**Background**

We build automated trolley loading systems to order, about six a year, each for one plant. This plant's tugger train parks once and its driver leaves. The system moves load carriers between its four trolleys and a powered buffer on the production side. We supply the system, buffer and trolleys. The plant keeps its tractor and trailers.

**Goals**

- Carry 1,000 kg per carrier.
- Move a carrier between any trolley and the buffer within 45 s, about 200 times a day.
- Queue four full carriers.
- On a stop, open gate or power loss, stop every motion and hold the load.
- Sell for under €150,000. Other customers' trains differ in length, so a new length must need no new tooling.

**Constraints**

- Carriers: 1200 x 800 mm, on four corner skids 250 mm long, with 240 mm clear under the deck. They stand 656 mm above the floor on trolley and buffer.
- Trailers: 2,152 mm pitch, 1,268 mm clear between end frames, platform 70 mm high.
- Free floor, from the trolleys' centreline: 2.2 m towards production and 2.6 m towards the wall, 12.5 m long. The train itself takes 560 mm and 680 mm of these.
- Production's stackers run legs 150 mm high under the buffer, 550 mm in from its edge.
- Dry, dusty hall. The concrete may be drilled and is level within ±10 mm. The plant provides the fence.
- Supply 400 V three-phase, with 6.5 kW of motors at most.
- On site, no lift over 2 t and no single piece over 6.2 m long.

## Design

**Where everything stands**

The train parks by hand, so I can't count on indexing it past a fixed station. The loader has to travel. The obvious place for it is between train and buffer, reaching both ways. Even a shuttle only 900 mm deep would then need 560 + 900 + 907 = 2,367 mm on the production side, and I have 2,200. So the shuttle runs on the wall side and reaches across the train to the conveyor.

The conveyor's middle lies 2,670 mm from the track's. I make it 9.8 m long, so that every trolley has a place straight opposite. The shuttle's 9.2 m of travel covers every place where a carrier can stand.

**Reaching 2.67 m through a 240 mm gap**

Two moving members per fork would each have to slide 1,335 mm on a 1,400 mm member, which leaves 65 mm of overlap. Three members slide 890 mm each. I give them 965, for 2,895 mm in all, and keep at least 385 mm of overlap.

The skids leave an opening 700 mm wide. Two forks at 500 mm centres, each 170 wide, take 670, so 15 mm remains on either side. The carrier has about 23 mm of play each way in the trolley's catches, so finding the trolley isn't enough. One laser sensor finds the trolley and a second the load, and a code tape on the rail gives the shuttle's true place. A carrier lying as skew as the catches allow takes 46 / 1,200 x 800 = 31 mm, and only 30 are free in all. So the catches must hold it closer, and the conveyor, where nothing keeps a carrier straight, needs low side guides. How close both must be has to be worked out against the shuttle's error in setting it down and the skew of the parked trailers. Whether the forks then always enter cleanly has to be tested.

In height, the first member's underside passes 24 mm above the trolley deck and the tine's top 37 mm below the carrier. A 150 mm lift raises the carrier 113 mm. Its feet then clear the trolley's 69 mm corner catches by 44. Where the floor under the train is 10 mm high or low, these gaps shrink by as much.

Each fork carries 4,905 N. At full stroke, from the payload alone:

- First member, at the front rollers: 4,905 x 2.243 m = 11.0 kN m. With its rib screwed and dowelled on top to act as one section, that is about 80 MPa.
- Front rollers: 4,905 x 2,534 / 291 / 2 = 21 kN each, against a rating of 44 kN. The tail rollers take 19 kN each, against 31.
- Second member: 4,905 x 1.252 m = 6.1 kN m, about 110 MPa.

The rollers' line loads decide the material: first and second members are 42CrMo4 with hardened tracks. The second is milled from one bar, because grooves for two sets of rollers leave no room for joints. The tine is bent from 8 mm S355 plate. The fixed member is welded from laser-cut plate, with wear-steel ledges milled after welding.

One 1.5 kW gearmotor turns a cross shaft with a pinion for each fork, so the forks stay together. Each pinion drives an idler, and that a rack under the first member. At 167 mm/s the rack force is rated at 8 kN, or 1.3 kW. Leaf chains make the upper members follow, so the tine runs at 0.5 m/s. The lower chain pulls two thirds of the rack force: 2.7 kN per fork as rated, and 8 kN if one fork takes the whole 12 kN peak. It breaks at 18. The same peak puts 600 N m into half of the 38 mm shaft, 55 MPa in torsion between its keyways.

**Lifting while the load tries to tip the frame**

With the forks fully out, the payload pushes the front lift points down with 16 kN each and pulls the rear ones up with 12. Whatever lifts must also hold down. Four screw jacks could, but they need shafts and gearboxes between them. I use four cranks of 75 mm throw on two shafts coupled by a chain. Their rollers are captive in level slots of the lift frame. Half a turn gives the 150 mm and ends at dead centre, where a small angle error hardly changes the height.

The lifted mass is about 1,840 kg by estimate, so the torque peaks at 18.0 kN x 0.075 = 1,350 N m. The 2.2 kW gearmotor is rated at 1,550 and takes 2.4 s a stroke.

**Keeping the shuttle on the floor**

At full stroke the payload tips the shuttle about the near rail with 9,810 x 2.43 = 23.8 kN m. The carriage's own weight roughly balances the extended forks, so the far rail is pulled up with 23.8 / 0.92 = 26 kN. Ballast at 0.47 m from the near rail would have to weigh about 5 t. That means three more lifts on site, at 2 t each at most, and three times the mass to accelerate. So the rails are heavy channels that open towards each other, with hold-down rollers inside them. The ties' screws and the far feet work in tension. The floor anchors have yet to be chosen for that pull and the plant's concrete.

Each near wheel carries about 25 kN. On an arm of 72 mm that bends the 44 mm axle to about 210 MPa, so the axles are 42CrMo4. The spherical roller bearings have a static rating of 98 kN.

For travel, 2,500 kg at 0.5 m/s² plus 1.5 % rolling resistance needs about 1,620 N. The 2.2 kW drive gives 2,100 N at 1 m/s. At full speed the loaded shuttle holds 1,250 J, and two 900 J shock absorbers wait at each end. It travels only with the forks home.

**Conveyor and trolleys**

Rollers at 80.5 mm put three under each 250 mm skid. One chain drives all 122 from a 0.55 kW gearmotor. The knee-shaped stands are anchored on the train's side, so the stackers' legs can pass under the other. The trolleys are welded from square tube and folded sheet.

**How six a year get made**

At this volume and price I allow no castings of our own, and no tooling beyond drilling jigs. Frames are sawn stock and laser-cut plate, welded. Precision is bought only where rollers, gears and bearings run. Rails and conveyor sides come in two lengths each, 5.5 and 4.9 m, and ties repeat every 1,080 mm, so a longer train means more of the same.

Gearmotors, bearings, track rollers, chains and all electrics are catalogue parts. Power reaches the shuttle through a conductor line on the ties, with no trailing cable over 9.2 m. Cables to the lift frame hang in loops, and the moving fork members carry none.

**Assembly and service**

For the loader, the floor plates come first, then the track, levelled on studs. The finished carriage rolls in from the track's end before the stops close it. Lift frame, electrics shelf and housing follow, then each fork as a unit, bolted through its feet. A door at the back opens onto the electrics, and ports in the forks' side plates give access to the rollers.

**Check against the brief**

The model below doesn't yet have the changes I call for in this text, and its release waits for all of them.

- 1,000 kg at every place: to be tested, with the forks' droop first worked out, then measured, against the 34 mm that an uneven floor leaves over the catches. Carrier and trolley together weigh about 1,080 kg, and the trailers are listed for 1,000: missed, unless the plant confirms that its own take more. Otherwise it needs stronger trailers. A carrier that rocks on two corners could also put 500 kg on castors rated at 400. They must be rated for at least 540, half of the 1,080.
- 45 s: to be tested. From the other end of the train, 6.5 s of travel, 10.7 s of reach and 4.8 s of lifting make 22 s, without ramps.
- 200 moves a day: life to be tested.
- Four carriers queued: met for room, 4.8 m of carriers in 9.75 m between the buffers. Moving all four at once is to be tested: at 4 % rolling resistance they need 1.6 kN, and the drive gives about 2.1 at the rollers.
- Floor: met. 1,970 mm of 2,200 towards production with the tines fully out, 2,310 of 2,600 towards the wall, 11.1 m of 12.5 in length.
- Trailers and heights: met, with 1,250 mm trolleys in 1,268 and both surfaces at 656.
- Stackers' legs: met, 640 mm free at 150 high, where 550 are needed.
- Motors: met, 2.2 + 2.2 + 1.5 + 0.55 = 6.45 kW of 6.5.
- Site lifts: met by estimate, the shuttle being 1.2 to 1.5 t of the 2 allowed. Pieces up to 6.2 m: met for what we make, at 5.52 m. The bought conductor line is 10.9 m in one length: missed, unless it comes in sections. It must be ordered in two lengths, neither over 6.2 m, with their joint clear of the middle tie's screw.
- ±10 mm floor: met for the track, whose ties stand 40 mm off the floor between nuts on their studs and can be set 10 either way. Missed for the conveyor, whose stands have no levelling and need shims.
- Stop and hold: all four drives have brakes that close without power; to be tested.
- Price: not costed, which must be done against the €150,000 before release. Stock sections, laser-cut plate and one gearmotor per axis serve it.

Some weak spots stay open. The electrics' door faces the wall, with only about 320 mm of free floor in front of it. The plant must be asked for more room there, or the electrics must move. Near home the load lies outside the upper rollers, so greased plastic pads carry it there and will wear; how fast has to be tested. Rack and chains run open in a dusty hall and need regular cleaning and grease. The housing is open below, so its electrics must be ordered dust-protected. The gap between housing and rails closes as the lift comes down, and only the fence guards it. A risk assessment has to settle whether the housing also needs a yielding skirt. For service inside the fence, the isolator in the feed box must lock off, and the raised lift frame needs a steel prop, whose strength has to be worked out.

design.py (build123d, millimetres) builds the pieces and their assembly, and ends with product, the parts list, where each made piece names the folder of its shop programs. Its other words: bodies: what moves as one, the first standing still; joins: how the copies of a body hold; joints: a tree, each at 0 in the pose drawn; stops: copies that meet at the end of a range; loops: pins that close a linkage; couples: gears, screws, belts and cables; cables: drawn only; order: each copy with the way it comes from, and how far; show: about six seconds of the product at work; stands: false if it is held, hung or bolted down; mounted: what a wall, door or bench holds; along: threaded on before the wire is fixed; carries: the load of its use; yearly: how many are made in a year; spec: the ratings, loads, sizes and flows of such a product; drives: what moves each axis; tools: tool points with their payload; tolerances: datums, sizes and fits that matter, by piece. Part 1 of 5:

FILE: design.py
"""Automated trolley loading system: a rail shuttle with lift and double-deep telescopic forks, which reach across a tugger train to a roller conveyor."""

import math
from collections import defaultdict
from functools import cache
from typing import NamedTuple

from build123d import *


INCH = 25.4
SHEET, SHEET_11, PLATE_8, PLATE_10, PLATE_13, PLATE_16, PLATE_19 = 2.28, 3.04, 7.94, 9.53, 12.7, 15.88, 19.05
RIGHT, LEFT, BACK, FRONT, UP, DOWN = (1, 0, 0), (-1, 0, 0), (0, 1, 0), (0, -1, 0), (0, 0, 1), (0, 0, -1)
SIDES = (-1, 1)
LOW, HIGH = (Align.CENTER, Align.CENTER, Align.MIN), (Align.CENTER, Align.CENTER, Align.MAX)

# Track
TIE_W, TIE_H, TIE_T, TIE_L, TIE_TOP = 4.5 * INCH, 2.125 * INCH, 0.375 * INCH, 1120, 94
TIE_PITCH, TIE_COUNT, TRACK_X = 1080, 11, 865
TIES_X = [TRACK_X + (i - TIE_COUNT // 2) * TIE_PITCH for i in range(TIE_COUNT)]
RAIL_H, RAIL_W, RAIL_T, RAIL_L, RAIL_OUT, RAIL_GAP = 4.5 * INCH, 1.75 * INCH, 0.625 * INCH, 5520, 488, 0.5  # each rail in two stock lengths
RAIL_TOP, RAIL_MID, RAIL_IN, RAIL_WEB = TIE_TOP + RAIL_H, TIE_TOP + RAIL_H / 2, RAIL_OUT - RAIL_W, RAIL_OUT - RAIL_T
RAIL_SCREW_X, RAIL_SCREW_Y = 30, 458
FOOT_Y, FOOT_W, FOOT_OUT, FOOT_IN, STUD_L, STUD_TOP, STUD_SEAT = 532, 80, 83, 42, 165, 167, 16.4
ANCHOR_AT, FAR_ANCHOR_AT, FAR_FOOT_IN = 58, 40, 60  # holes for M16 floor anchors; the far feet hold the track down, and have one on either side of the stud
JOINT_PIN_Y, JOINT_PIN_Z, JOINT_PIN_L = 10, 47, 40  # a dowel across each joint, in the flange that the wheels run on
TRAVEL = 9200
STOP_L, STOP_H, STOP_T, STOP_SCREW_X, STOP_SCREW_Z, STOP_SINK = 70, 3 * INCH, 1.625 * INCH, 20, 27, 11  # end stops inside the rails
BUFFER_D, BUFFER_L, BUFFER_ROD_L, BUFFER_Y, BUFFER_TAIL = 33, 140, 90, 19, 8  # their shock absorbers
LINE_Y, LINE_W, LINE_H, LINE_POLES = -365, 64, 20, (-25, -13, 13, 25)  # conductor line behind the near rail
TAPE_L, TAPE_H, TAPE_T = 10400, 30, 0.3  # code tape

# Chassis
SIDE_OUT, SIDE_X, SIDE_LOW, SIDE_WAIST, SIDE_TOP, SIDE_HUMP = 435, 672, 120, 350, 385, 460
SIDE_IN = SIDE_OUT - PLATE_19
END_X, END_LOW, END_TOP, END_TAB_Y, END_TAB_H = SIDE_X + PLATE_16, 135, 450, 468, 58
WHEEL_D, WHEEL_W, WHEEL_X, WHEEL_OUT, WHEEL_HUB_D, WHEEL_PLAY = 200, 50, 565, 491, 64, 0.5
AXLE_L = 2 * (WHEEL_OUT + WHEEL_PLAY)  # the end washers are bolted hard on the axle, and put no thrust on its bearings
AXLE_D, SHAFT_PLAY = 1.75 * INCH, 0.05  # the bar size next to 45
WINDOW_L, WINDOW_H, WINDOW_Z = 340, 100, 247
AXLE_Z = RAIL_TOP + WHEEL_D / 2
WASHER_D, WASHER_T = 56, 6.35
ECCENTRIC, ROLLER_PLAY = 1, 0.4  # the rollers that grip the rail are set on eccentric collars
TRAY_X, TRAY_Z, TRAY_LIP, TRAY_R, TRAY_SCREWS_X, TRAY_SCREW_Z = 440, 135, 45, 3, (-400, 0, 400), 165
TRAY_TOP = TRAY_Z + SHEET_11
BRIDGE_W, BRIDGE_H, BRIDGE_Z, BRIDGE_Y, BRIDGE_L, BRIDGE_SCREWS_Y = 2 * INCH, INCH, 215, -430, 220, (-380, -340)
TRAVEL_GEAR_Y, LIFT_GEAR_Y, CHAIN_Y, EYE_X, EYE_Z = -195, 85, 300, 640, 410
LUG_REACH, LUG_W = SIDE_X - EYE_X, 56
ARM_X, ARM_W, ARM_H, ARM_L, ARM_LOW = 190, 0.625 * INCH, 1.5 * INCH, 220, 213  # they carry the shelf with the electrics, behind the door
SHELF_L, SHELF_W, SHELF_LIP, SHELF_Y, SHELF_SCREW_Y = 1330, 126, 25, 588, 50
SHELF_Z = ARM_LOW + ARM_H

# Lift
THROW, LIFT_Z, LIFT_SHAFT_D, LIFT_SHAFT_L = 75, 370, 60, 980
CHAIN_PITCH, CHAIN_LINKS, SPROCKET_TEETH, CHAIN_H, CHAIN_ROLLER_D = INCH, 76, 20, 20.8, 15.88  # ISO 606 16B-1
SPROCKET_R = CHAIN_PITCH / 2 / math.sin(math.pi / SPROCKET_TEETH)
LIFT_X = 355
CHAIN_SAG = math.acos(2 * LIFT_X / ((CHAIN_LINKS - SPROCKET_TEETH) * CHAIN_PITCH - 2 * LIFT_X))  # the tensioner lifts the slack lower strand
CRANK_Y, CRANK_T, CRANK_HUB_R, CRANK_TIP_R, SPACER_D = 440, 2 * INCH, 54, 32, 76
YOKE_Y, YOKE_T, YOKE_PLAY, YOKE_BAR, YOKE_NECK, YOKE_TOP = 494, INCH, 0.3, 35, 75, 540
GUIDE_Y, GUIDE_X, GUIDE_W, GUIDE_H, GUIDE_T, GUIDE_LOW, GUIDE_ROLLER_Z = 240, 694, 3.5 * INCH, 1.5 * INCH, 0.5 * INCH, 235, 415
SWITCH_Y, SWITCHES_Z, READER_X, SWITCH_GAP = -278, (250, 372), -480, 3
LOOP_R, LOOP_Z, LEAD_LOOP_Y, MOTOR_LOOP_Y, GLAND_Z, CABLE_LUG_W = 70, 295, 465, 503, 474, 40  # the cables to the lift frame hang in loops

# Housing and lift frame
HOOD_L, HOOD_W, HOOD_TOP, HOOD_LOW, HOOD_R = 1500, 1400, 570, 212, 2.5
TONGUE_W, TONGUE_LOW = 868, 105
NOTCH_Y, NOTCH_Z = -325, 128  # way for the conductor line
DOOR_W, DOOR_H, DOOR_R, DOOR_Z, DOOR_LAP = 1300, 200, 15, 350, 25  # service door at the back
BUTTON_X, BUTTON_Z = 712, 400  # emergency stop at the back
BEAM, BEAM_T, BEAM_Y, END_BEAM_X = 3.5 * INCH, 0.1875 * INCH, 650, 713  # the frame under the housing
CROSS_W, END_BEAM_W, END_BEAM_T, CROSS_H = 3 * INCH, 2 * INCH, 0.125 * INCH, 4 * INCH
FRAME_TOP = HOOD_TOP - SHEET
FRAME_LOW, BEAM_IN, BEAM_L = FRAME_TOP - CROSS_H, BEAM_Y - BEAM / 2, 2 * END_BEAM_X + END_BEAM_W
PAD_L, PAD_W = 300, 74
FINDER_X, HOME_LUG_Z, SENSOR_LUG_REACH = -120, 540, 28  # sensors
FINDER_Z, HOME_Y = FRAME_LOW - SENSOR_LUG_REACH, BEAM_IN - SENSOR_LUG_REACH

# Forks: the fixed member
FORK_X, FORK_L, STROKE = 250, 1400, 965
FORK_W, CHEEK_H, PORT_D, PORT_Y, PORT_Z, PLUG_D, PLUG_Y, PLUG_Z = 170, 163, 70, 652, 650, 12, 430, 668
FORK_IN = FORK_W / 2 - PLATE_16
SHOE_L, SHOE_W = 300, 95
SHOE_Y, SHOE_TOP = FORK_L / 2 - SHOE_W / 2, HOOD_TOP + PLATE_19
SHOE_SCREW_X, SHOE_SCREW_Y, SHOE_DOWEL_X = 112, 22, 136  # countersunk bolts and dowels
WALL_TOP = 676
WALL_IN = FORK_L / 2 - PLATE_13
LEDGE_W, LEDGE_H, LEDGE_FROM, LEDGE_TO = 1.25 * INCH, 16, -395, 618  # tracks of the tail rollers
BLOCK_W, BLOCK_FROM, BLOCK_SLOT_W, BLOCK_SLOT_R, BLOCK_SLOT_FROM = 3.25 * INCH, -687, 31, 8.5, -618  # roller block
BLOCK_SCREW_X, BLOCK_SCREWS_Y = 22, (-670, -632)
SIDE_PADS_Y, SIDE_PAD_Z = (-640, -320), 722
LOAD_FINDER_Y, LOAD_FINDER_Z, GROMMET_Y, GROMMET_D = -600, 738, -520, 16  # its beam passes over the trolleys' catches
LOAD_FINDER_X = FORK_X - FORK_W / 2 - SENSOR_LUG_REACH

# Forks: the moving members
FIRST_W, FIRST_H, FIRST_T, FIRST_Z, NOSE_T = 132.5, 85.7, 0.75 * INCH, 680, 6.35
FIRST_STOCK_W, FIRST_STOCK_H, SEAT_W, SEAT_T = 5.25 * INCH, 3.5 * INCH, 72, 18.5  # the seat of rack and tail block
FIRST_IN, FIRST_TOP = FIRST_STOCK_W / 2 - FIRST_T, FIRST_Z + FIRST_H
CEILING = FIRST_TOP - SEAT_T
RIB_W, RIB_H = 2 * INCH, 2.25 * INCH
RIB_SCREWS_Y, RIB_DOWELS_Y = (-520, -390, -250, 0, 250, 470), (-455, 535)
TAIL_Y, TAIL_L, TAIL_W, TAIL_LOW, TAIL_SCREW_Y = 604, 3 * INCH, 2.75 * INCH, 606, 22
BLOCK_TO = TAIL_Y - TAIL_L / 2 - STROKE - 0.2
SECOND_W, SECOND_H, SECOND_Z = 5.75 * INCH, 2.5 * INCH, 778
THROAT_W, INNER_FLOOR, OUTER_FLOOR, INNER_GROOVE_Z, GROOVE_PLAY = 54, 45.3, 61, 788.5, 0.3  # roller grooves
WEB_X = (INNER_FLOOR + OUTER_FLOOR) / 2
RIB_ROLLERS_Y, RIB_PADS_Y = (-678, -306), (-630, -355)
TINE_L, TINE_W, TINE_H, TINE_TOP, TINE_R, BEVEL_L, BEVEL_D = 1300, 170, 65, 859, 14.5, 22, 4
TINE_IN, TINE_UNDER = TINE_W / 2 - PLATE_8, TINE_TOP - PLATE_8
TINE_ROLLER_Z, TINE_ROLLERS_Y, TINE_PADS_Y, TINE_PIN_D = 811, (301, 337, 630), (378, 590), 20
STOP_PIN_Y, STOP_PIN_Z = 686, 808
PAD_PLAY, PAD_SHANK_D, PAD_SHANK_L = 0.2, 12, 7.5  # guide pads
TOP_PAD_Y, ROOF_PAD_Y = -600, 520  # on the second member: near home they carry the tine's front and its own back, clear of the chains
# The load carrier is a 1200 x 800 stillage on four skids, 250 long, with 240 clear under its deck

# Forks: drive and chains
MODULE, PINION_TEETH, IDLER_TEETH, RACK_TEETH, GEAR_W, BACKLASH, ROOT_R = 4, 25, 50, 84, 30, 0.2, 1.85
PINION_R, IDLER_R, TOOTH_PITCH = MODULE * PINION_TEETH / 2, MODULE * IDLER_TEETH / 2, MODULE * math.pi
RACK_W, RACK_H, RACK_FROM = 1.125 * INCH, 1.25 * INCH, -80.5 * TOOTH_PITCH
PITCH_LINE = CEILING - RACK_H + MODULE
IDLER_Y, IDLER_Z, MESH_ANGLE = -505, PITCH_LINE - IDLER_R, 16
PINION_Y = IDLER_Y + (PINION_R + IDLER_R) * math.sin(math.radians(MESH_ANGLE))
PINION_Z = IDLER_Z - (PINION_R + IDLER_R) * math.cos(math.radians(MESH_ANGLE))
PINION_HUB_D, PINION_HUB_L, CROSS_SHAFT_L, HANGER_X, HANGER_HALF = 70, 24, 530, 190, 68
CROSS_SHAFT_D = 1.5 * INCH
NEEDLE_D, NEEDLE_RACE_D, NEEDLE_BORE = 38, 29, 25  # needle bearing NKI 25/30
IDLER_BORE = NEEDLE_D - 0.02  # N7
IDLER_PIN_D = NEEDLE_BORE - 0.03  # f6, a slip fit in block and inner ring, which stands still under its load
PIN_GROOVE_D, PIN_GROOVE_W, PIN_LEAD = 22, 8.5, 1  # the groove takes the tip of the pin's set screw
FORK_EYE_Y, FORK_EYE_Z = LUG_REACH - BEAM_IN, 510
LEAF_W, LEAF_H, LEAF_SLOT_W, LEAF_SLOT_L = 8.5, 10.9, 3.4, 12  # ISO 4347 LL0822, 18 kN
LEAF_PIN_D, LEAF_PIN_L = 4, 10  # the largest dowel that passes the 4.46 holes of its links
SHEAVE_D, SHEAVE_SLOT_L, FIRST_CHAIN_X, LANE_W, LANE_DEPTH = 73.2, 94, 40.5, 14.5, 4
MIDDLE_RUN_Z = (FIRST_TOP + SECOND_Z) / 2
FIRST_SHEAVE_Z, SECOND_SHEAVE_Z = MIDDLE_RUN_Z - SHEAVE_D / 2, MIDDLE_RUN_Z + SHEAVE_D / 2
# In each fork the chains on the left (-1) draw the members back, and those on the right (1) draw them out
FIRST_SHEAVES_Y, SECOND_SHEAVES_Y = {-1: 500, 1: -645}, {-1: 590, 1: -590}
POSTS_Y, CLEATS_Y, CHAIN_LUGS_Y, STAY_Y = {-1: -605, 1: -435}, {-1: -600, 1: 620}, {-1: 120, 1: 620}, -480
POST_L, POST_W, POST_H, POST_X, POST_SCREW_X, POST_SCREW_Y, CHAIN_LUG = 40, 1.125 * INCH, 1.25 * INCH, 32.5, 26, 11, 0.5 * INCH
CLEAT_L, CLEAT_T, CLEAT_SCREWS_Y = 60, 0.4375 * INCH, (-19, 3)
ANCHOR_L, ANCHOR_THREAD, ANCHOR_GAP, CHAIN_SCREW_L = 56, 34, 32, 80

# Conveyor
ROLLER_D, ROLLER_L, ROLLER_PITCH, ROLLER_COUNT, SPINDLE_D = 70, 842, 80.5, 122, 12
CONVEYOR_X, CONVEYOR_Y, CONVEYOR_TOP, CONVEYOR_IN, ROLLER_GAP = 1106.5, -2670.5, 656, 434.5, 5
ROLLER_Z, SECTION_L = CONVEYOR_TOP - ROLLER_D / 2, ROLLER_PITCH * ROLLER_COUNT / 2  # each side in two stock lengths
STRINGER_W, STRINGER_H, STRINGER_T, STRINGER_TOP = 0.75 * INCH, 3.5 * INCH, 0.125 * INCH, 640
# A chain on the train's side runs under a sprocket on every roller
LINK_PITCH, LINK_H, LINK_IN, LINK_PLATES, LINK_OUT, LINK_ROLLER_D, TOOTH_W = 0.5 * INCH, 11.8, 7.75, 3.2, 17, 8.51, 7.2  # ISO 606 08B-1
ROLLER_TEETH, HEAD_TEETH, RUN_INSET, RUNNER_W, RUNNER_H, GUARD_TOP = 11, 19, 11, 0.25 * INCH, 0.4375 * INCH, 651
ROLLER_R, HEAD_R = (LINK_PITCH / 2 / math.sin(math.pi / teeth) for teeth in (ROLLER_TEETH, HEAD_TEETH))
RUN_Y, HEAD_Z = CONVEYOR_Y + CONVEYOR_IN - RUN_INSET, ROLLER_Z - ROLLER_R - HEAD_R
BED_W, BED_H, BED_T, BED_TOP = 3 * INCH, 1.5 * INCH, 0.1875 * INCH, ROLLER_Z - ROLLER_R - LINK_ROLLER_D / 2 - RUNNER_H
HEAD_ROOT, HEAD_TIP, HEAD_HALF, HEAD_INSET, HEAD_PCD, HEAD_BORE, TAKE_UP = 90, 110, 75, 33, 115, 25, (-20, 60)  # the sprockets' plates
CAP_W, CAP_NECK_Z, END_PLATE_LOW, END_PLATE_TOP, END_PLATE_HALF = 80, 612, 470, 760, 408  # the ends, which stop a carrier
END_SCREW_IN, END_SCREWS_Z, END_BUFFER_Y, END_BUFFER_Z, END_SENSOR_Z = 40, (670, 730), 345, 685, 735
END_FACE = SECTION_L - RAIL_GAP / 2 + PLATE_13
HEAD_X = END_FACE + PLATE_13 + HEAD_ROOT
STAND_SCREW_X, STAND_SCREW_Y, STAND_BAR_W, STAND_BAR_L = 16, 380, 60, 840  # stands, whose screws only locate the sides (10 N m)
STAND_FOOT_Y, STAND_FOOT, STAND_ANCHOR = 355, 240, 90
STAND_SPANS = 4  # under each length of a side; the outermost stands are set in from its ends
STANDS_X = [i * SECTION_L / STAND_SPANS for i in range(STAND_SPANS)] + [SECTION_L - 2 * STAND_SCREW_X]
STAND_TOP = BED_TOP - BED_T - PLATE_10

# Train
TRAIN_Y, TRAILER_Y, TRAILER_PITCH = -1575, -1660, 2152
TRAILERS_X = [i * TRAILER_PITCH for i in (-1, 0, 1, 2)]
TROLLEY_L, TROLLEY_W, DECK_TOP, CATCH_TOP, CATCH_L, CATCH_R = 1250, 850, 656, 725, 138, 2.5
LOWER_DECK_TOP, LOWER_DECK_H, LOWER_DECK_R, PLATFORM_TOP = 290, 52, 2.5, 70
LEG, LEG_T = 2 * INCH, 0.125 * INCH
CASTOR_X, CASTOR_Y, CASTOR_D, CASTOR_PAD = 530, 290, 140, 90  # the castors' pads
TRACTOR_X, TRACTOR_W = -3545, 790  # tractor and trailers are bought vehicles

# Sizes of bought parts
COARSE = {5: 0.8, 6: 1, 8: 1.25, 10: 1.5, 12: 1.75, 14: 2, 16: 2}
CLEARANCE = {5: 5.5, 6: 6.6, 8: 9, 10: 11, 12: 13.5, 14: 15.5, 16: 17.5}  # ISO 273
SOCKET = {5: 4, 6: 5, 8: 6, 10: 8, 12: 10, 16: 14}
HEXAGON = {8: (13, 5.3), 10: (16, 6.4), 12: (18, 7.5), 14: (21, 8.8), 16: (24, 10)}
SUNK_HEAD = {5: 11.2, 6: 13.44, 8: 17.92, 12: 26.88, 16: 33.6}  # ISO 10642
NUTS = {16: (24, 8), 20: (30, 10), 24: (36, 12)}  # across flats, height
KEYS = {HEAD_BORE: (8, 7, 4), LIFT_SHAFT_D: (18, 11, 7),  # DIN 6885 and ANSI B17.1: width, height, depth in the shaft
        **dict.fromkeys((CROSS_SHAFT_D, AXLE_D), (0.375 * INCH, 0.375 * INCH, 5.4))}
KEY_L = {"Wheel key": 56, "Gear key": 100, "Pinion key": 45, "Crank key": 45, "Lift gear key": 100, "Sprocket key": 36}
COLLAR, RACE_LIP, PRESS, SENSOR_L, EYE_T, BUTTON_RING_H = 0.8, 0.5, 0.03, 75, 20, 8
RACE_PRESS = 0.01  # m5, under a track roller's inner ring


class StudRoller(NamedTuple):
    """Its stud is plain at the root, where it may wear an eccentric collar, and threaded at the end."""
    d: float
    width: float
    thread: float
    shank: float
    threaded: float
    cam_d: float = 0
    cam_l: float = 0
    pitch: float = 1.5


class YokeRoller(NamedTuple):
    """Its inner ring sits on an axle."""
    d: float
    width: float
    bore: float

    @property
    def overall(self):
        return self.width + 2 * RACE_LIP

    @property
    def axle_d(self):
        return self.bore + RACE_PRESS

    @property
    def axle_hole(self):
        return self.axle_d - PRESS


class FlangeUnit(NamedTuple):
    name: str
    bore: float
    square: float
    bolts: float
    bolt: float
    bolt_l: float
    flange: float
    height: float
    seat: float
    ring_d: float
    ring_l: float


class Gearmotor(NamedTuple):
    bore: float
    width: float
    back: float
    front: float
    top: float
    bottom: float
    motor_d: float
    motor_l: float
    drop: float
    eye: tuple


HOLD_DOWN, CRANK_ROLLER = StudRoller(72, 29, 24, 49.5, 25, 28, 22), StudRoller(72, 29, 24, 49.5, 25)  # NUKRE 72, NUKR 72
GUIDE_ROLLER = StudRoller(47, 24, 20, 40.5, 21, 24, 18)  # NUKRE 47
COMBI, COMBI_COLLAR = StudRoller(62.5, 20, 20, 31, 16, 24, 15), 9
IDLER_HUB = StudRoller(2 * HEAD_R - LINK_H, LINK_OUT, 16, 40, 25, pitch=2)
FRONT_ROLLER, TAIL_ROLLER = YokeRoller(62, 24, 25), YokeRoller(52, 24, 20)  # NUTR 2562, NUTR 2052
RIB_ROLLER, TINE_ROLLER = YokeRoller(42, 18, 15), YokeRoller(32, 14, 12)  # NUTR 1542, NATV 12
INNER_GROOVE_H, OUTER_GROOVE_H = RIB_ROLLER.d + GROOVE_PLAY, TINE_ROLLER.d + GROOVE_PLAY
THROAT_TOP = INNER_GROOVE_Z + INNER_GROOVE_H
RIB_AXLE_Z, RIB_PAD_Z = THROAT_TOP - RIB_ROLLER.d / 2, THROAT_TOP - INNER_GROOVE_H / 2  # the second member rests on its rollers
AXLE_UNIT = FlangeUnit("Axle bearing", AXLE_D, 137, 105, 14, 30, 16, 40, 85, 62, 56)  # spherical rollers, 22209
CROSS_UNIT = FlangeUnit("Cross bearing", CROSS_SHAFT_D, 130, 102, 14, 30, 15, 36, 80, 56, 49)  # UCF208-24
LIFT_UNIT = FlangeUnit("Lift bearing", LIFT_SHAFT_D, 175, 143, 16, 35, 18, 48, 110, 80, 65)  # UCF212
RING_SET = 2
GEARMOTORS = {"Travel": Gearmotor(AXLE_D, 150, 75, 95, 75, 130, 170, 380, 58, (WHEEL_X - EYE_X, EYE_Z - AXLE_Z)),
              "Lift": Gearmotor(LIFT_SHAFT_D, 210, 105, 185, 92, 185, 180, 410, 80, (LIFT_X - EYE_X, EYE_Z - LIFT_Z)),
              "Fork": Gearmotor(CROSS_SHAFT_D, 140, 72, 90, 72, 100, 150, 350, 15, (FORK_EYE_Y - PINION_Y, FORK_EYE_Z - PINION_Z))}
TAIL_ROLLER_Z = SHOE_TOP + LEDGE_H + TAIL_ROLLER.d / 2 + 0.1
HOLD_DOWN_Z = RAIL_TOP - RAIL_T - HOLD_DOWN.d / 2 - ROLLER_PLAY
GUIDE_ROLLERS_Y = (-RAIL_OUT - GUIDE_ROLLER.d / 2 - ROLLER_PLAY, -RAIL_IN + GUIDE_ROLLER.d / 2 + ROLLER_PLAY)
STOP_AT = TRAVEL / 2 + END_X + BUFFER_ROD_L + BUFFER_L - BUFFER_TAIL - STOP_L / 2
# Electric units: length, width, height
UNITS = {"Power supply": (60, 110, 100), "Power block": (80, 100, 100), "Controller": (80, 230, 100),
         **{f"{name} inverter": (80, 200, 120) for name in ("Fork", "Lift", "Travel")},
         "Braking resistor": (80, 220, 50), "Feed box": (200, 300, 120), "Stop station": (70, 90, 60)}
SHELF_UNITS_X = {"Power supply": -575, "Power block": -425, "Controller": -215, "Fork inverter": 45, "Lift inverter": 290, "Travel inverter": 535}
RESISTORS_X, RESISTOR_Y, TENSIONER_SCREW_X = {"Travel": 300, "Lift": 390}, 150, 70  # on the tray
END_UNITS = {"Feed box": (-180, 570), "Stop station": (-220, 715)}  # on the conveyor's end plates: y from its middle, z
TAB_L, TAB_T, COLLECTOR_SCREW_X, COLLECTOR_NECK_D = 20, 3, 50, 24


# ---------------------------------------------------------------- features

class Bore(NamedTuple):
    """A hole that enters at a point. A thread is drawn at its major diameter; a blind hole ends in the drill's point."""
    at: tuple
    along: tuple
    d: float
    depth: float
    kind: str = "drill"
    blind: bool = False
    pitch: float = 0
    sink: float = 0
    counterbore: tuple = ()

    @property
    def core(self):
        if self.kind == "drill":
            return self.d
        return round(self.d + 0.01 - (self.pitch or (0.2 if self.d < 13 else 0.5)), 1)

    @property
    def drilled(self):
        return self.depth + self.blind * 3 * self.pitch


def tapped(at, along, d, depth, pitch=0, blind=False):
    return Bore(at, along, d, depth, "tap", blind, pitch or COARSE[d])


def reamed(at, along, d, depth, blind=False):
    return Bore(at, along, d, depth, "ream", blind, sink=d + 0.8)


def clear(at, along, screw, depth, sunk=False, counterbore=()):
    return Bore(at, along, CLEARANCE[screw], depth, sink=SUNK_HEAD[screw] if sunk else 0, counterbore=counterbore)


def drill(holes):
    """Cuts holes in the part that is being built."""
    alike = defaultdict(list)
    for hole in holes:
        alike[hole._replace(at=None, along=None)].append(Plane(hole.at, z_dir=-Vector(hole.along)))
    for hole, mouths in alike.items():
        with Locations(*mouths):
            Cylinder(hole.d / 2, hole.depth, align=HIGH, mode=Mode.SUBTRACT)
            if hole.blind:
                Cylinder(hole.core / 2, hole.drilled, align=HIGH, mode=Mode.SUBTRACT)
                with Locations((0, 0, -hole.drilled)):
                    Cone(0, hole.core / 2, 0.3 * hole.core, align=HIGH, mode=Mode.SUBTRACT)
            if hole.sink:
                Cone(0, hole.sink / 2, hole.sink / 2, align=HIGH, mode=Mode.SUBTRACT)
            if hole.counterbore:
                Cylinder(hole.counterbore[0] / 2, hole.counterbore[1], align=HIGH, mode=Mode.SUBTRACT)


def outline(*corners):
    """A face through corners (u, v), or (u, v, radius) where it is rounded."""
    face = Face(Wire.make_polygon([c[:2] for c in corners]))
    for u, v, radius in (c for c in corners if len(c) == 3):
        face = face.fillet_2d(radius, [face.vertices().sort_by_distance((u, v, 0))[0]])
    return face if face.normal_at().Z > 0 else -face


def mirrored(*half):
    """The corners of an outline that is symmetric about u = 0."""
    return *half, *((-u, *rest) for u, *rest in reversed(half))


def block(xs, ys, zs, mode=Mode.ADD):
    """A box between limits, in the part that is being built."""
    with Locations((min(xs), min(ys), min(zs))):
        Box(max(xs) - min(xs), max(ys) - min(ys), max(zs) - min(zs), align=Align.MIN, mode=mode)


def boss(at, along, d, length, mode=Mode.ADD):
    with Locations(Plane(at, z_dir=along)):
        Cylinder(d / 2, length, align=LOW, mode=mode)


def hexagon(z, across, height, mode=Mode.ADD):
    extrude(Plane.XY.offset(z) * Face(Wire.make_polygon([Vector(across / math.sqrt(3), 0).rotate(Axis.Z, 60 * i) for i in range(6)])), height, dir=UP, mode=mode)


def turned(*profile):
    """Revolves corners (radius, z) about Z, in the part that is being built."""
    revolve(Plane.XZ * outline(*profile), Axis.Z)


def channel(width, height, wall):
    """A channel's section, its back on v = 0."""
    return outline((-width / 2, 0), (width / 2, 0), (width / 2, height), (width / 2 - wall, height), (width / 2 - wall, wall),
                   (wall - width / 2, wall), (wall - width / 2, height), (-width / 2, height))


def angle(width, height, wall):
    """An angle's section, its legs toward +u and -v."""
    return outline((0, 0), (width, 0), (width, -wall), (wall, -wall), (wall, -height), (0, -height))


def tube(width, height, wall):
    """A rectangular tube's section."""
    ring = [outline(*((u * (width / 2 - t), v * (height / 2 - t), 1.5 * wall - t) for u, v in ((-1, -1), (1, -1), (1, 1), (-1, 1)))) for t in (0, wall)]
    return Face(ring[0].outer_wire(), [ring[1].outer_wire()])


def folded(width, height, thickness, radius):
    """The section of a sheet that is folded down at both sides, its top on v = 0."""
    half = width / 2
    return outline((-half, -height), (-half, 0, radius + thickness), (half, 0, radius + thickness), (half, -height), (half - thickness, -height),
                   (half - thickness, -thickness, radius), (thickness - half, -thickness, radius), (thickness - half, -height))


def hub_depth(shaft):
    """From the axis to the floor of a hub's keyway."""
    _, height, depth = KEYS[shaft]
    return shaft / 2 + height - depth + 0.3


def keyed_bore(shaft, low, high, bore=None):
    """A bore along Z with its keyway toward +X."""
    boss((0, 0, low), UP, bore or shaft, high - low, Mode.SUBTRACT)
    block((0, hub_depth(shaft)), (-KEYS[shaft][0] / 2, KEYS[shaft][0] / 2), (low, high), Mode.SUBTRACT)


def gear(teeth):
    """Involute teeth of 20 degrees, one of them on +X."""
    pitch_r, pressure = MODULE * teeth / 2, math.radians(20)
    base_r, root_r, tip_r = pitch_r * math.cos(pressure), pitch_r - 1.25 * MODULE, pitch_r + MODULE

    def spot(radius, side, tooth):
        roll = math.acos(min(base_r / radius, 1))
        half = (TOOTH_PITCH / 2 - BACKLASH) / (2 * pitch_r) + math.tan(pressure) - pressure - math.tan(roll) + roll
        return Vector(radius, 0).rotate(Axis.Z, side * math.degrees(half) + 360 * tooth / teeth)

    start_r = max(base_r, root_r)
    radii = [start_r + (tip_r - start_r) * (i / 4) ** 1.4 for i in range(5)]
    edges = []
    for tooth in range(teeth):
        for side in SIDES:
            edges.append(Edge.make_spline([spot(r, side, tooth) for r in radii]))
            if start_r > root_r:
                edges.append(Edge.make_line(spot(root_r, side, tooth), spot(start_r, side, tooth)))
        edges.append(Edge.make_line(spot(tip_r, -1, tooth), spot(tip_r, 1, tooth)))
        edges.append(Edge.make_line(spot(root_r, 1, tooth), spot(root_r, -1, tooth + 1)))
    face = Face(Wire(edges))
    return face.fillet_2d(ROOT_R, [corner for corner in face.vertices() if Vector(corner).length < root_r + 0.01])


ALONG_Y = Plane((0, 0, 0), x_dir=RIGHT, z_dir=FRONT)  # u is x, v is z


# ---------------------------------------------------------------- track

def rail_holes(hand):
    """hand 1: the joint is at +X and the channel opens toward +Y; its origin is the middle of the web's back."""
    joint = hand * RAIL_L / 2
    ties = [joint - hand * (i * TIE_PITCH + side * RAIL_SCREW_X) for i in range(TIE_COUNT // 2 + 1) for side in SIDES if i or side > 0]
    return [*(tapped((x, RAIL_OUT - RAIL_SCREW_Y, -RAIL_H / 2), UP, 12, RAIL_T) for x in ties),
            *(tapped((joint - hand * STOP_AT + i * STOP_SCREW_X, RAIL_T, j * STOP_SCREW_Z), FRONT, 10, RAIL_T) for i in SIDES for j in SIDES),
            reamed((joint - hand * RAIL_GAP / 2, JOINT_PIN_Y, JOINT_PIN_Z), (-hand, 0, 0), 10, JOINT_PIN_L / 2 + 2, blind=True)]


@cache
def make_rail(hand):
    with BuildPart() as rail:
        extrude(Plane((0, 0, 0), x_dir=DOWN, z_dir=RIGHT) * channel(RAIL_H, RAIL_W, RAIL_T), (RAIL_L - RAIL_GAP) / 2, both=True)
        drill(rail_holes(hand))
    return rail.part


TIE_HOLES = [*(clear((0, side * FOOT_Y, 0), DOWN, 16, TIE_T) for side in SIDES),
             *(clear((i * RAIL_SCREW_X, side * RAIL_SCREW_Y, 0), DOWN, 12, TIE_T) for side in SIDES for i in SIDES),
             tapped((0, LINE_Y, 0), DOWN, 6, TIE_T)]


@cache
def make_tie():
    with BuildPart() as tie:
        extrude(Plane((0, 0, 0), x_dir=RIGHT, z_dir=BACK) * channel(TIE_W, TIE_H, TIE_T), TIE_L / 2, both=True)
        drill(TIE_HOLES)
    return tie.part


@cache
def make_foot_plate():
    with BuildPart() as plate:
        with BuildSketch():
            with Locations((0, (FOOT_IN - FOOT_OUT) / 2)):
                RectangleRounded(FOOT_W, FOOT_IN + FOOT_OUT, 3)
            Circle(STUD_SEAT / 2, mode=Mode.SUBTRACT)
            with Locations((0, -ANCHOR_AT)):
                Circle(CLEARANCE[16] / 2, mode=Mode.SUBTRACT)
        extrude(amount=PLATE_13)
    return plate.part


@cache
def make_anchor_plate():
    with BuildPart() as plate:
        with BuildSketch():
            with Locations((0, (FOOT_OUT - FAR_FOOT_IN) / 2)):
                RectangleRounded(FOOT_W, FAR_FOOT_IN + FOOT_OUT, 3)
            Circle(STUD_SEAT / 2, mode=Mode.SUBTRACT)
            with Locations((0, -FAR_ANCHOR_AT), (0, FAR_ANCHOR_AT)):
                Circle(CLEARANCE[16] / 2, mode=Mode.SUBTRACT)
        extrude(amount=PLATE_16)
    return plate.part


STOP_HOLES = [*(clear((i * STOP_SCREW_X, j * STOP_SCREW_Z, STOP_T), DOWN, 10, STOP_T, counterbore=(18, STOP_SINK)) for i in SIDES for j in SIDES),
              tapped((STOP_L / 2, 0, BUFFER_Y), LEFT, BUFFER_D, STOP_L, 1.5)]


@cache
def make_end_stop():
    with BuildPart() as stop:
        Box(STOP_L, STOP_H, STOP_T, align=LOW)
        drill(STOP_HOLES)
    return stop.part


# ---------------------------------------------------------------- chassis

def bolt_square(unit):
    return [(i * unit.bolts / 2, j * unit.bolts / 2) for i in SIDES for j in SIDES]


CHASSIS_SIDE_HOLES = [
    *(tapped((side * WHEEL_X + u, 0, AXLE_Z + v), BACK, 14, PLATE_19) for side in SIDES for u, v in bolt_square(AXLE_UNIT)),
    *(tapped((side * LIFT_X + u, 0, LIFT_Z + v), BACK, 16, PLATE_19) for side in SIDES for u, v in bolt_square(LIFT_UNIT)),
    *(tapped((x, 0, TRAY_SCREW_Z), BACK, 8, PLATE_19) for x in TRAY_SCREWS_X),
    tapped((READER_X, 0, RAIL_MID), BACK, 18, PLATE_19, 1)]
HOLD_DOWN_SEATS = [Bore((side * WHEEL_X + ECCENTRIC, 0, HOLD_DOWN_Z), BACK, HOLD_DOWN.cam_d, PLATE_19) for side in SIDES]


@cache
def make_chassis_side():
    """The shafts drop into open slots, complete with their bearings."""
    hump = LIFT_UNIT.square / 2 + 2
    with BuildPart() as side:
        with BuildSketch(ALONG_Y):
            add(outline(*mirrored((SIDE_X, SIDE_LOW), (SIDE_X, SIDE_TOP), (LIFT_X + hump + 30, SIDE_TOP, 15), (LIFT_X + hump, SIDE_HUMP, 8),
                                  (LIFT_X - hump + 3, SIDE_HUMP, 8), (LIFT_X - hump + 3, SIDE_WAIST, 20))))
            for x, z, width in ((WHEEL_X, AXLE_Z, WHEEL_HUB_D + 8), (LIFT_X, LIFT_Z, SPACER_D + 8)):
                with Locations((-x, z + 100), (x, z + 100)):
                    SlotCenterToCenter(200, width, rotation=90, mode=Mode.SUBTRACT)
            with Locations((0, WINDOW_Z)):
                RectangleRounded(WINDOW_L, WINDOW_H, 20, mode=Mode.SUBTRACT)
        extrude(amount=-PLATE_19)
        drill(CHASSIS_SIDE_HOLES + HOLD_DOWN_SEATS)
    return side.part


GUIDE_ROLLER_Y = GUIDE_Y + 0.4  # each combination roller bears on the outer flank of its channel
CHASSIS_END_HOLES = [*(reamed((0, side * GUIDE_ROLLER_Y, GUIDE_ROLLER_Z + ECCENTRIC), RIGHT, COMBI.cam_d, PLATE_16) for side in SIDES),
                     *(tapped((0, y, BRIDGE_Z + BRIDGE_H / 2), RIGHT, 10, PLATE_16) for y in BRIDGE_SCREWS_Y),
                     *(tapped((0, SWITCH_Y, z), RIGHT, 18, PLATE_16, 1) for z in SWITCHES_Z)]


@cache
def make_chassis_end():
    """Its tabs reach into the rails: they sweep them and strike the buffers."""
    low, high = RAIL_MID - END_TAB_H / 2, RAIL_MID + END_TAB_H / 2
    with BuildPart() as end:
        with BuildSketch(Plane.YZ):
            add(outline(*mirrored((SIDE_IN - 10, END_LOW, 8), (SIDE_IN, low, 8), (END_TAB_Y, low, 5), (END_TAB_Y, high, 5), (SIDE_OUT + 4, high, 3),
                                  (SIDE_OUT + 4, SIDE_TOP + 8, 8), (GUIDE_Y + 50, END_TOP, 20))))
            with Locations((0, 275)):
                RectangleRounded(440, 170, 40, mode=Mode.SUBTRACT)
        extrude(amount=PLATE_16)
        drill(CHASSIS_END_HOLES)
    return end.part


TORQUE_LUG_HOLES = [tapped((0, 0, PLATE_16), DOWN, 16, PLATE_16)]


@cache
def make_torque_lug():
    with BuildPart() as lug:
        with BuildSketch():
            add(outline((LUG_REACH, -LUG_W / 2), (LUG_REACH, LUG_W / 2), (-LUG_W / 2, LUG_W / 2, 20), (-LUG_W / 2, -LUG_W / 2, 20)))
        extrude(amount=PLATE_16)
        drill(TORQUE_LUG_HOLES)
    return lug.part


def tab_screws(unit):
    """From a unit's middle to the screws in its tabs."""
    return [side * (UNITS[unit][1] + TAB_L) / 2 for side in SIDES]


TRAY_HOLES = [*(tapped((x, RESISTOR_Y + v, SHEET_11), DOWN, 5, SHEET_11) for x in RESISTORS_X.values() for v in tab_screws("Braking resistor")),
              *(tapped((side * TENSIONER_SCREW_X, CHAIN_Y, SHEET_11), DOWN, 5, SHEET_11) for side in SIDES)]
TRAY_CUTS = [Bore((0, LINE_Y, SHEET_11), DOWN, COLLECTOR_NECK_D + 1, SHEET_11),
             *(clear((side * COLLECTOR_SCREW_X, LINE_Y, SHEET_11), DOWN, 5, SHEET_11) for side in SIDES),
             *(clear((x, side * SIDE_IN, TRAY_SCREW_Z - TRAY_Z), (0, -side, 0), 8, SHEET_11) for x in TRAY_SCREWS_X for side in SIDES)]


@cache
def make_tray():
    with BuildPart() as tray:
        extrude(Plane((0, 0, 0), x_dir=FRONT, z_dir=RIGHT) * folded(2 * SIDE_IN, TRAY_LIP, SHEET_11, TRAY_R), TRAY_X, both=True)
        drill(TRAY_HOLES + TRAY_CUTS)
    return tray.part


SHELF_HOLES = [tapped((x + u, 0, SHEET_11), DOWN, 5, SHEET_11) for unit, x in SHELF_UNITS_X.items() for u in tab_screws(unit)]
SHELF_CUTS = [clear((i * ARM_X, j * SHELF_SCREW_Y, SHEET_11), DOWN, 6, SHEET_11) for i in SIDES for j in SIDES]


@cache
def make_shelf():
    with BuildPart() as shelf:
        extrude(Plane((0, 0, 0), x_dir=FRONT, z_dir=RIGHT) * folded(SHELF_W, SHELF_LIP, SHEET_11, TRAY_R), SHELF_L / 2, both=True)
        drill(SHELF_HOLES + SHELF_CUTS)
    return shelf.part


ARM_HOLES = [tapped((0, SHELF_Y - SIDE_OUT + side * SHELF_SCREW_Y, ARM_H), DOWN, 6, 16, blind=True) for side in SIDES]


@cache
def make_shelf_arm():
    with BuildPart() as arm:
        block((-ARM_W / 2, ARM_W / 2), (0, ARM_L), (0, ARM_H))
        drill(ARM_HOLES)
    return arm.part


def gland_holes(root_y, z, thickness):
    return [tapped((0, y - root_y, z), UP, 25, thickness, 1.5) for y in (LEAD_LOOP_Y, MOTOR_LOOP_Y)]


CABLE_POST = 3.5 * INCH, 6 * INCH, 0.25 * INCH
CABLE_POST_HOLES = gland_holes(SIDE_OUT, -CABLE_POST[2], CABLE_POST[2])


@cache
def make_cable_post():
    """Holds the fixed ends of the cable loops."""
    with BuildPart() as post:
        extrude(Plane.YZ * angle(*CABLE_POST), CABLE_LUG_W / 2, both=True)
        drill(CABLE_POST_HOLES)
    return post.part


BRIDGE_HOLES = [*(reamed((ECCENTRIC, y - BRIDGE_Y, 0), UP, GUIDE_ROLLER.cam_d, BRIDGE_H) for y in GUIDE_ROLLERS_Y),
                *(clear((BRIDGE_W / 2, y - BRIDGE_Y, BRIDGE_H / 2), LEFT, 10, BRIDGE_W, counterbore=(18, BRIDGE_W - 35)) for y in BRIDGE_SCREWS_Y)]


@cache
def make_guide_bridge():
    """Carries a roller on either flank of the near rail."""
    with BuildPart() as bridge:
        Box(BRIDGE_W, BRIDGE_L, BRIDGE_H, align=LOW)
        drill(BRIDGE_HOLES)
    return bridge.part


class Keyway(NamedTuple):
    at: float
    key: str


WHEEL_KEY_AT, CRANK_KEY_AT, PINION_KEY_AT = 452, 463, 238
SHAFTS = {"Drive axle": (AXLE_D, AXLE_L, [Keyway(-WHEEL_KEY_AT, "Wheel key"), Keyway(TRAVEL_GEAR_Y, "Gear key"), Keyway(WHEEL_KEY_AT, "Wheel key")]),
          "Idle axle": (AXLE_D, AXLE_L, [Keyway(side * WHEEL_KEY_AT, "Wheel key") for side in SIDES]),
          "Lift drive shaft": (LIFT_SHAFT_D, LIFT_SHAFT_L, [Keyway(-CRANK_KEY_AT, "Crank key"), Keyway(LIFT_GEAR_Y, "Lift gear key"),
                                                            Keyway(CHAIN_Y, "Crank key"), Keyway(CRANK_KEY_AT, "Crank key")]),
          "Lift shaft": (LIFT_SHAFT_D, LIFT_SHAFT_L, [Keyway(y, "Crank key") for y in (-CRANK_KEY_AT, CRANK_KEY_AT)]),
          "Cross shaft": (CROSS_SHAFT_D, CROSS_SHAFT_L, [Keyway(-PINION_KEY_AT, "Pinion key"), Keyway(0, "Gear key"), Keyway(PINION_KEY_AT, "Pinion key")])}


def shaft_holes(name):
    _, length, _ = SHAFTS[name]
    return [tapped((0, 0, side * length / 2), (0, 0, -side), 12, 24, blind=True) for side in SIDES if "axle" in name]


@cache
def make_shaft(name):
    """Along Z, its keyways in line toward +X."""
    d, length, keyways = SHAFTS[name]
    width, _, depth = KEYS[d]
    with BuildPart() as shaft:
        Cylinder((d - SHAFT_PLAY) / 2, length)
        with BuildSketch(Plane.YZ.offset(d / 2 - depth)):
            for keyway in keyways:
                with Locations((0, keyway.at)):
                    SlotOverall(KEY_L[keyway.key], width, rotation=90)
        extrude(amount=depth, mode=Mode.SUBTRACT)
        drill(shaft_holes(name))
    return shaft.part


WHEEL_L = WHEEL_OUT - SIDE_IN + RING_SET
WHEEL_PROFILE = [(AXLE_D / 2 + 1, 0), (WHEEL_D / 2 - 2, 0), (WHEEL_D / 2, 2), (WHEEL_D / 2, WHEEL_W - 2), (WHEEL_D / 2 - 2, WHEEL_W),
                 (WHEEL_HUB_D / 2 + 1, WHEEL_W), (WHEEL_HUB_D / 2, WHEEL_W + 1), (WHEEL_HUB_D / 2, WHEEL_L - 1), (WHEEL_HUB_D / 2 - 1, WHEEL_L),
                 (AXLE_D / 2 + 1, WHEEL_L), (AXLE_D / 2, WHEEL_L - 1), (AXLE_D / 2, 1)]


@cache
def make_wheel():
    with BuildPart() as wheel:
        turned(*WHEEL_PROFILE)
        keyed_bore(AXLE_D, 0, WHEEL_L)
    return wheel.part


WASHER_BORES = {"End washer": CLEARANCE[12], "Roller washer": HOLD_DOWN.cam_d + 0.5}


@cache
def make_washer(name):
    with BuildPart() as washer:
        with BuildSketch():
            Circle(WASHER_D / 2)
            Circle(WASHER_BORES[name] / 2, mode=Mode.SUBTRACT)
        extrude(amount=WASHER_T)
    return washer.part


# ---------------------------------------------------------------- lift

CRANK_BORE = LIFT_SHAFT_D - SHAFT_PLAY - 0.05  # shrunk on
CRANK_SEAT_L = CRANK_ROLLER.shank - CRANK_ROLLER.threaded  # the stud's plain root sits in a reamed seat
CRANK_HOLES = [tapped((-THROW, 0, CRANK_T), DOWN, CRANK_ROLLER.thread, CRANK_T, CRANK_ROLLER.pitch),
               tapped((-THROW - CRANK_TIP_R, 0, CRANK_T - CRANK_SEAT_L / 2), RIGHT, 8, CRANK_TIP_R - CRANK_ROLLER.thread / 2 + 1)]


@cache
def make_crank():
    """Its keyway lies opposite the roller."""
    with BuildPart() as crank:
        with BuildSketch():
            with BuildLine():
                lean = math.degrees(math.asin((CRANK_HUB_R - CRANK_TIP_R) / THROW))
                hub = CenterArc((0, 0), CRANK_HUB_R, -90 - lean, 180 + 2 * lean)
                tip = CenterArc((-THROW, 0), CRANK_TIP_R, 90 + lean, 180 - 2 * lean)
                Line(hub @ 1, tip @ 0)
                Line(tip @ 1, hub @ 0)
            make_face()
        extrude(amount=CRANK_T)
        keyed_bore(LIFT_SHAFT_D, 0, CRANK_T, CRANK_BORE)
        drill(CRANK_HOLES)
    return crank.part


SPACER_L = CRANK_Y - SIDE_IN + RING_SET
SPACER_BORE = LIFT_SHAFT_D + 0.2


@cache
def make_crank_spacer():
    with BuildPart() as spacer:
        with BuildSketch():
            Circle(SPACER_D / 2)
            Circle(SPACER_BORE / 2, mode=Mode.SUBTRACT)
        extrude(amount=SPACER_L)
        chamfer(spacer.edges().filter_by(GeomType.CIRCLE), 0.5)
    return spacer.part


SLOT_H, SLOT_RUN = CRANK_ROLLER.d + YOKE_PLAY, 2 * THROW + 4
YOKE_HOLES = [Bore((side * u, v, YOKE_T), DOWN, 6.6, YOKE_T) for side in SIDES for u, v in ((80, -54), (45, 110))]  # hold it on the mill

@cache
def make_yoke(stock=0):
    """Its origin is the middle of the crank roller's slot; stock is left in the slot for the mill."""
    half, rise = THROW + SLOT_H / 2 + YOKE_BAR, SLOT_H / 2 + YOKE_BAR
    seat, top = FRAME_LOW - LIFT_Z + THROW, YOKE_TOP - LIFT_Z + THROW
    with BuildPart() as yoke:
        with BuildSketch():
            add(outline((-half, -rise, 50), (half, -rise, 50), (half, rise - 15, 30), (YOKE_NECK, rise + 55, 30), (YOKE_NECK, top, 10),
                        (CROSS_W / 2 + 0.2, top), (CROSS_W / 2 + 0.2, seat, 7), (-CROSS_W / 2 - 0.2, seat, 7), (-CROSS_W / 2 - 0.2, top),
                        (-YOKE_NECK, top, 10), (-YOKE_NECK, rise + 55, 30), (-half, rise - 15, 30)))
            SlotCenterToCenter(SLOT_RUN, SLOT_H - 2 * stock, mode=Mode.SUBTRACT)
        extrude(amount=YOKE_T)
        drill(YOKE_HOLES)
    return yoke.part


def shoe_screws():
    return [(i * SHOE_SCREW_X, j * SHOE_SCREW_Y) for i in SIDES for j in SIDES]


def fork_screws(end):
    """Where the forks' bolts pass, at the front (-1) or the back (1)."""
    return [(side * FORK_X + u, end * SHOE_Y + v) for side in SIDES for u, v in shoe_screws()]


BEAM_HOLES = [Bore((x, y - BEAM_Y, BEAM / 2), DOWN, 18, BEAM_T) for x, y in fork_screws(1)]


@cache
def make_long_beam():
    with BuildPart() as beam:
        extrude(Plane.YZ * tube(BEAM, BEAM, BEAM_T), BEAM_L / 2, both=True)
        drill(BEAM_HOLES)
    return beam.part


@cache
def make_cross_beam():
    with BuildPart() as beam:
        extrude(ALONG_Y * tube(CROSS_W, CROSS_H, BEAM_T), BEAM_IN, both=True)
    return beam.part


@cache
def make_end_beam():
    with BuildPart() as beam:
        extrude(ALONG_Y * tube(END_BEAM_W, CROSS_H, END_BEAM_T), BEAM_IN, both=True)
    return beam.part


@cache
def make_guide_channel():
    with BuildPart() as guide:
        extrude(channel(GUIDE_W, GUIDE_H, GUIDE_T), FRAME_LOW - GUIDE_LOW)
    return guide.part


FORK_PAD_HOLES = [*(tapped((u, v, PLATE_13), DOWN, 16, PLATE_13) for u, v in shoe_screws()), reamed((SHOE_DOWEL_X, 0, PLATE_13), DOWN, 12, PLATE_13)]


@cache
def make_fork_pad():
    with BuildPart() as pad:
        with BuildSketch():
            RectangleRounded(PAD_L, PAD_W, 6)
        extrude(amount=PLATE_13)
        drill(FORK_PAD_HOLES)
    return pad.part


HANGER_HOLES = [tapped((u, v, PLATE_16), DOWN, 14, PLATE_16) for u, v in bolt_square(CROSS_UNIT)]


@cache
def make_hanger():
    """Carries a bearing of the cross shaft, which comes in from behind; its origin is on the shaft."""
    root, low = -BEAM_IN - PINION_Y, FRAME_LOW - PINION_Z + 8
    with BuildPart() as hanger:
        with BuildSketch():
            add(outline((root, low), (-HANGER_HALF, -HANGER_HALF, 15), (HANGER_HALF, -HANGER_HALF, 10), (HANGER_HALF, HANGER_HALF, 10),
                        (-HANGER_HALF, HANGER_HALF), (root, low + BEAM - 16)))
            with Locations((50, 0)):
                SlotCenterToCenter(100, CROSS_SHAFT_D + 8, mode=Mode.SUBTRACT)
        extrude(amount=PLATE_16)
        drill(HANGER_HOLES)
    return hanger.part


SENSOR_LUG_HOLES = [tapped((0, 0, PLATE_8), DOWN, 18, PLATE_8, 1)]


@cache
def make_sensor_lug():
    with BuildPart() as lug:
        with BuildSketch():
            add(outline((SENSOR_LUG_REACH, -20), (SENSOR_LUG_REACH, 20), (-20, 20, 12), (-20, -20, 12)))
        extrude(amount=PLATE_8)
        drill(SENSOR_LUG_HOLES)
    return lug.part


CABLE_LUG_HOLES = gland_holes(BEAM_IN, 0, PLATE_8)


@cache
def make_cable_lug():
    """Holds the moving ends of the cable loops; its root is on y = 0."""
    half, tip = CABLE_LUG_W / 2, LEAD_LOOP_Y - BEAM_IN - CABLE_LUG_W / 2
    with BuildPart() as lug:
        with BuildSketch():
            add(outline((-half, 0), (-half, tip, 12), (half, tip, 12), (half, 0)))
        extrude(amount=PLATE_8)
        drill(CABLE_LUG_HOLES)
    return lug.part


# ---------------------------------------------------------------- housing

GEAR_WINDOW_W, GEAR_WINDOW_L, GEAR_WINDOW_R = GEAR_W + 10, 190, 5
DOOR_SCREWS = [(i * (DOOR_W + DOOR_LAP) / 2, j * (DOOR_H + DOOR_LAP) / 2) for i in (-1, -0.5, 0, 0.5, 1) for j in SIDES]
HOOD_HOLES = [tapped((u, HOOD_W / 2, DOOR_Z + v - HOOD_TOP), FRONT, 5, SHEET) for u, v in DOOR_SCREWS]
HOOD_CUTS = [*(Bore((x, y, 0), DOWN, 18, SHEET) for end in SIDES for x, y in fork_screws(end)),
             *(Bore((side * FORK_X + SHOE_DOWEL_X, end * SHOE_Y, 0), DOWN, 14, SHEET) for side in SIDES for end in SIDES),
             Bore((FORK_X, HOME_Y, 0), DOWN, 24, SHEET),
             Bore((LOAD_FINDER_X, GROMMET_Y, 0), DOWN, GROMMET_D, SHEET),
             Bore((FINDER_X, -HOOD_W / 2, FINDER_Z - HOOD_TOP), BACK, 20, SHEET),
             Bore((BUTTON_X, HOOD_W / 2, BUTTON_Z - HOOD_TOP), FRONT, 22.5, SHEET)]  # IEC 60947-5-1


@cache
def make_hood():
    with BuildPart() as hood:
        extrude(Plane.YZ * folded(HOOD_W, HOOD_TOP - HOOD_LOW, SHEET, HOOD_R), HOOD_L / 2, both=True)
        with BuildSketch():
            with Locations((-FORK_X, IDLER_Y), (FORK_X, IDLER_Y)):
                RectangleRounded(GEAR_WINDOW_W, GEAR_WINDOW_L, GEAR_WINDOW_R)  # under the forks
        extrude(amount=-SHEET, mode=Mode.SUBTRACT)
        with BuildSketch(Plane.XZ.offset(-HOOD_W / 2)):
            with Locations((0, DOOR_Z - HOOD_TOP)):
                RectangleRounded(DOOR_W, DOOR_H, DOOR_R)
        extrude(amount=SHEET, mode=Mode.SUBTRACT)
        drill(HOOD_HOLES + HOOD_CUTS)
    return hood.part


@cache
def make_hood_end():
    half, tongue = HOOD_W / 2 - SHEET, TONGUE_W / 2
    with BuildPart() as end:
        with BuildSketch():
            add(outline((-half, HOOD_LOW), (-tongue, HOOD_LOW), (-tongue, NOTCH_Z), (NOTCH_Y, NOTCH_Z), (NOTCH_Y, TONGUE_LOW), (tongue, TONGUE_LOW),
                        (tongue, HOOD_LOW), (half, HOOD_LOW), (half, FRAME_TOP, HOOD_R), (-half, FRAME_TOP, HOOD_R)))
        extrude(amount=SHEET)
    return end.part


@cache
def make_door():
    with BuildPart() as door:
        with BuildSketch():
            RectangleRounded(DOOR_W + 2 * DOOR_LAP, DOOR_H + 2 * DOOR_LAP, 8)
            with Locations(*DOOR_SCREWS):
                Circle(CLEARANCE[5] / 2, mode=Mode.SUBTRACT)
        extrude(amount=SHEET)
    return door.part


# ---------------------------------------------------------------- fork: fixed member

def cheek_holes(side):
    return [reamed((0, y, SIDE_PAD_Z - SHOE_TOP), (side, 0, 0), PAD_SHANK_D, PAD_SHANK_L + 1, blind=True) for y in SIDE_PADS_Y]


def plug_holes(side):
    return [Bore((0, end * PLUG_Y, PLUG_Z - SHOE_TOP), (side, 0, 0), PLUG_D, PLATE_16) for end in SIDES]


@cache
def make_cheek(side):
    """A side plate of the fixed member, its inner face on x = 0. The large ports give access to the rollers."""
    with BuildPart() as cheek:
        with BuildSketch(Plane.YZ):
            Rectangle(FORK_L, CHEEK_H, align=(Align.CENTER, Align.MIN))
            with Locations(*((end * PORT_Y, PORT_Z - SHOE_TOP) for end in SIDES)):
                Circle(PORT_D / 2, mode=Mode.SUBTRACT)
        extrude(amount=side * PLATE_16)
        drill(cheek_holes(side) + plug_holes(side))
    return cheek.part


def shoe_holes(end):
    holes = [*(clear((u, v, PLATE_19), DOWN, 16, PLATE_19, sunk=True) for u, v in shoe_screws()), reamed((SHOE_DOWEL_X, 0, PLATE_19), DOWN, 12 - PRESS, PLATE_19)]
    return holes + [clear((side * BLOCK_SCREW_X, y + SHOE_Y, 0), UP, 12, PLATE_19, sunk=True) for side in SIDES for y in BLOCK_SCREWS_Y if end < 0]


@cache
def make_shoe(end):
    with BuildPart() as shoe:
        with BuildSketch():
            RectangleRounded(SHOE_L, SHOE_W, 3)
        extrude(amount=PLATE_19)
        drill(shoe_holes(end))
    return shoe.part


HOME_BUFFER_Z = 640
END_WALL_HOLES = [tapped((0, HOME_BUFFER_Z - SHOE_TOP, PLATE_13), DOWN, 8, PLATE_13)]


@cache
def make_end_wall():
    with BuildPart() as wall:
        with BuildSketch():
            Rectangle(2 * FORK_IN, WALL_TOP - SHOE_TOP, align=(Align.CENTER, Align.MIN))
        extrude(amount=PLATE_13)
        drill(END_WALL_HOLES)
    return wall.part


@cache
def make_ledge():
    with BuildPart() as ledge:
        Box(LEDGE_W, LEDGE_TO - LEDGE_FROM, LEDGE_H)
    return ledge.part


BLOCK_H, FRONT_ROLLER_Z = WALL_TOP - SHOE_TOP, FIRST_Z - FRONT_ROLLER.d / 2
PIN_LOCK_X = (BLOCK_W + BLOCK_SLOT_W) / 4
BLOCK_HOLES = [tapped((PIN_LOCK_X, IDLER_Y, 0), UP, 8, IDLER_Z - SHOE_TOP - NEEDLE_BORE / 2 + 1),
               reamed((BLOCK_W / 2, -PORT_Y, FRONT_ROLLER_Z - SHOE_TOP), LEFT, FRONT_ROLLER.axle_hole, BLOCK_W),
               reamed((BLOCK_W / 2, IDLER_Y, IDLER_Z - SHOE_TOP), LEFT, NEEDLE_BORE, BLOCK_W),
               *(tapped((side * BLOCK_SCREW_X, y, 0), UP, 12, 20, blind=True) for side in SIDES for y in BLOCK_SCREWS_Y),
               *(tapped((side * POST_SCREW_X, y + end * POST_SCREW_Y, BLOCK_H), DOWN, 8, 16, blind=True) for side, y in POSTS_Y.items() for end in SIDES)]


@cache
def make_roller_block():
    """Carries the front rollers and, in its slot, the idler. Its back end stops the stroke."""
    with BuildPart() as body:
        block((-BLOCK_W / 2, BLOCK_W / 2), (BLOCK_FROM, BLOCK_TO), (0, BLOCK_H))
        with BuildSketch():
            with Locations((0, BLOCK_SLOT_FROM)):
                RectangleRounded(BLOCK_SLOT_W, 300, BLOCK_SLOT_R, align=(Align.CENTER, Align.MIN))
        extrude(amount=BLOCK_H, mode=Mode.SUBTRACT)
        drill(BLOCK_HOLES)
    return body.part


# The rollers' axles: roller, width of what it passes through, length, diameter of the circlips' grooves (DIN 471)
AXLES = {"Front axle": (FRONT_ROLLER, BLOCK_W, 140, 23.9), "Tail axle": (TAIL_ROLLER, TAIL_W, 128, 19), "Rib axle": (RIB_ROLLER, RIB_W, 88, 0)}
CLIP_T, CLIP_GROOVE_W = 1.2, 1.3


def clip_seat(name):
    roller, width, *_ = AXLES[name]
    return width / 2 + roller.overall


@cache
def make_axle(name):
    roller, _, length, groove_d = AXLES[name]
    radius, seat = roller.axle_d / 2, clip_seat(name)
    groove = [(radius, seat + CLIP_GROOVE_W), (groove_d / 2, seat + CLIP_GROOVE_W), (groove_d / 2, seat), (radius, seat)] * bool(groove_d)
    half = [(0, length / 2), (radius - 0.5, length / 2), (radius, length / 2 - 0.5), *groove]
    with BuildPart() as axle:
        turned(*half, *((r, -z) for r, z in reversed(half)))
    return axle.part
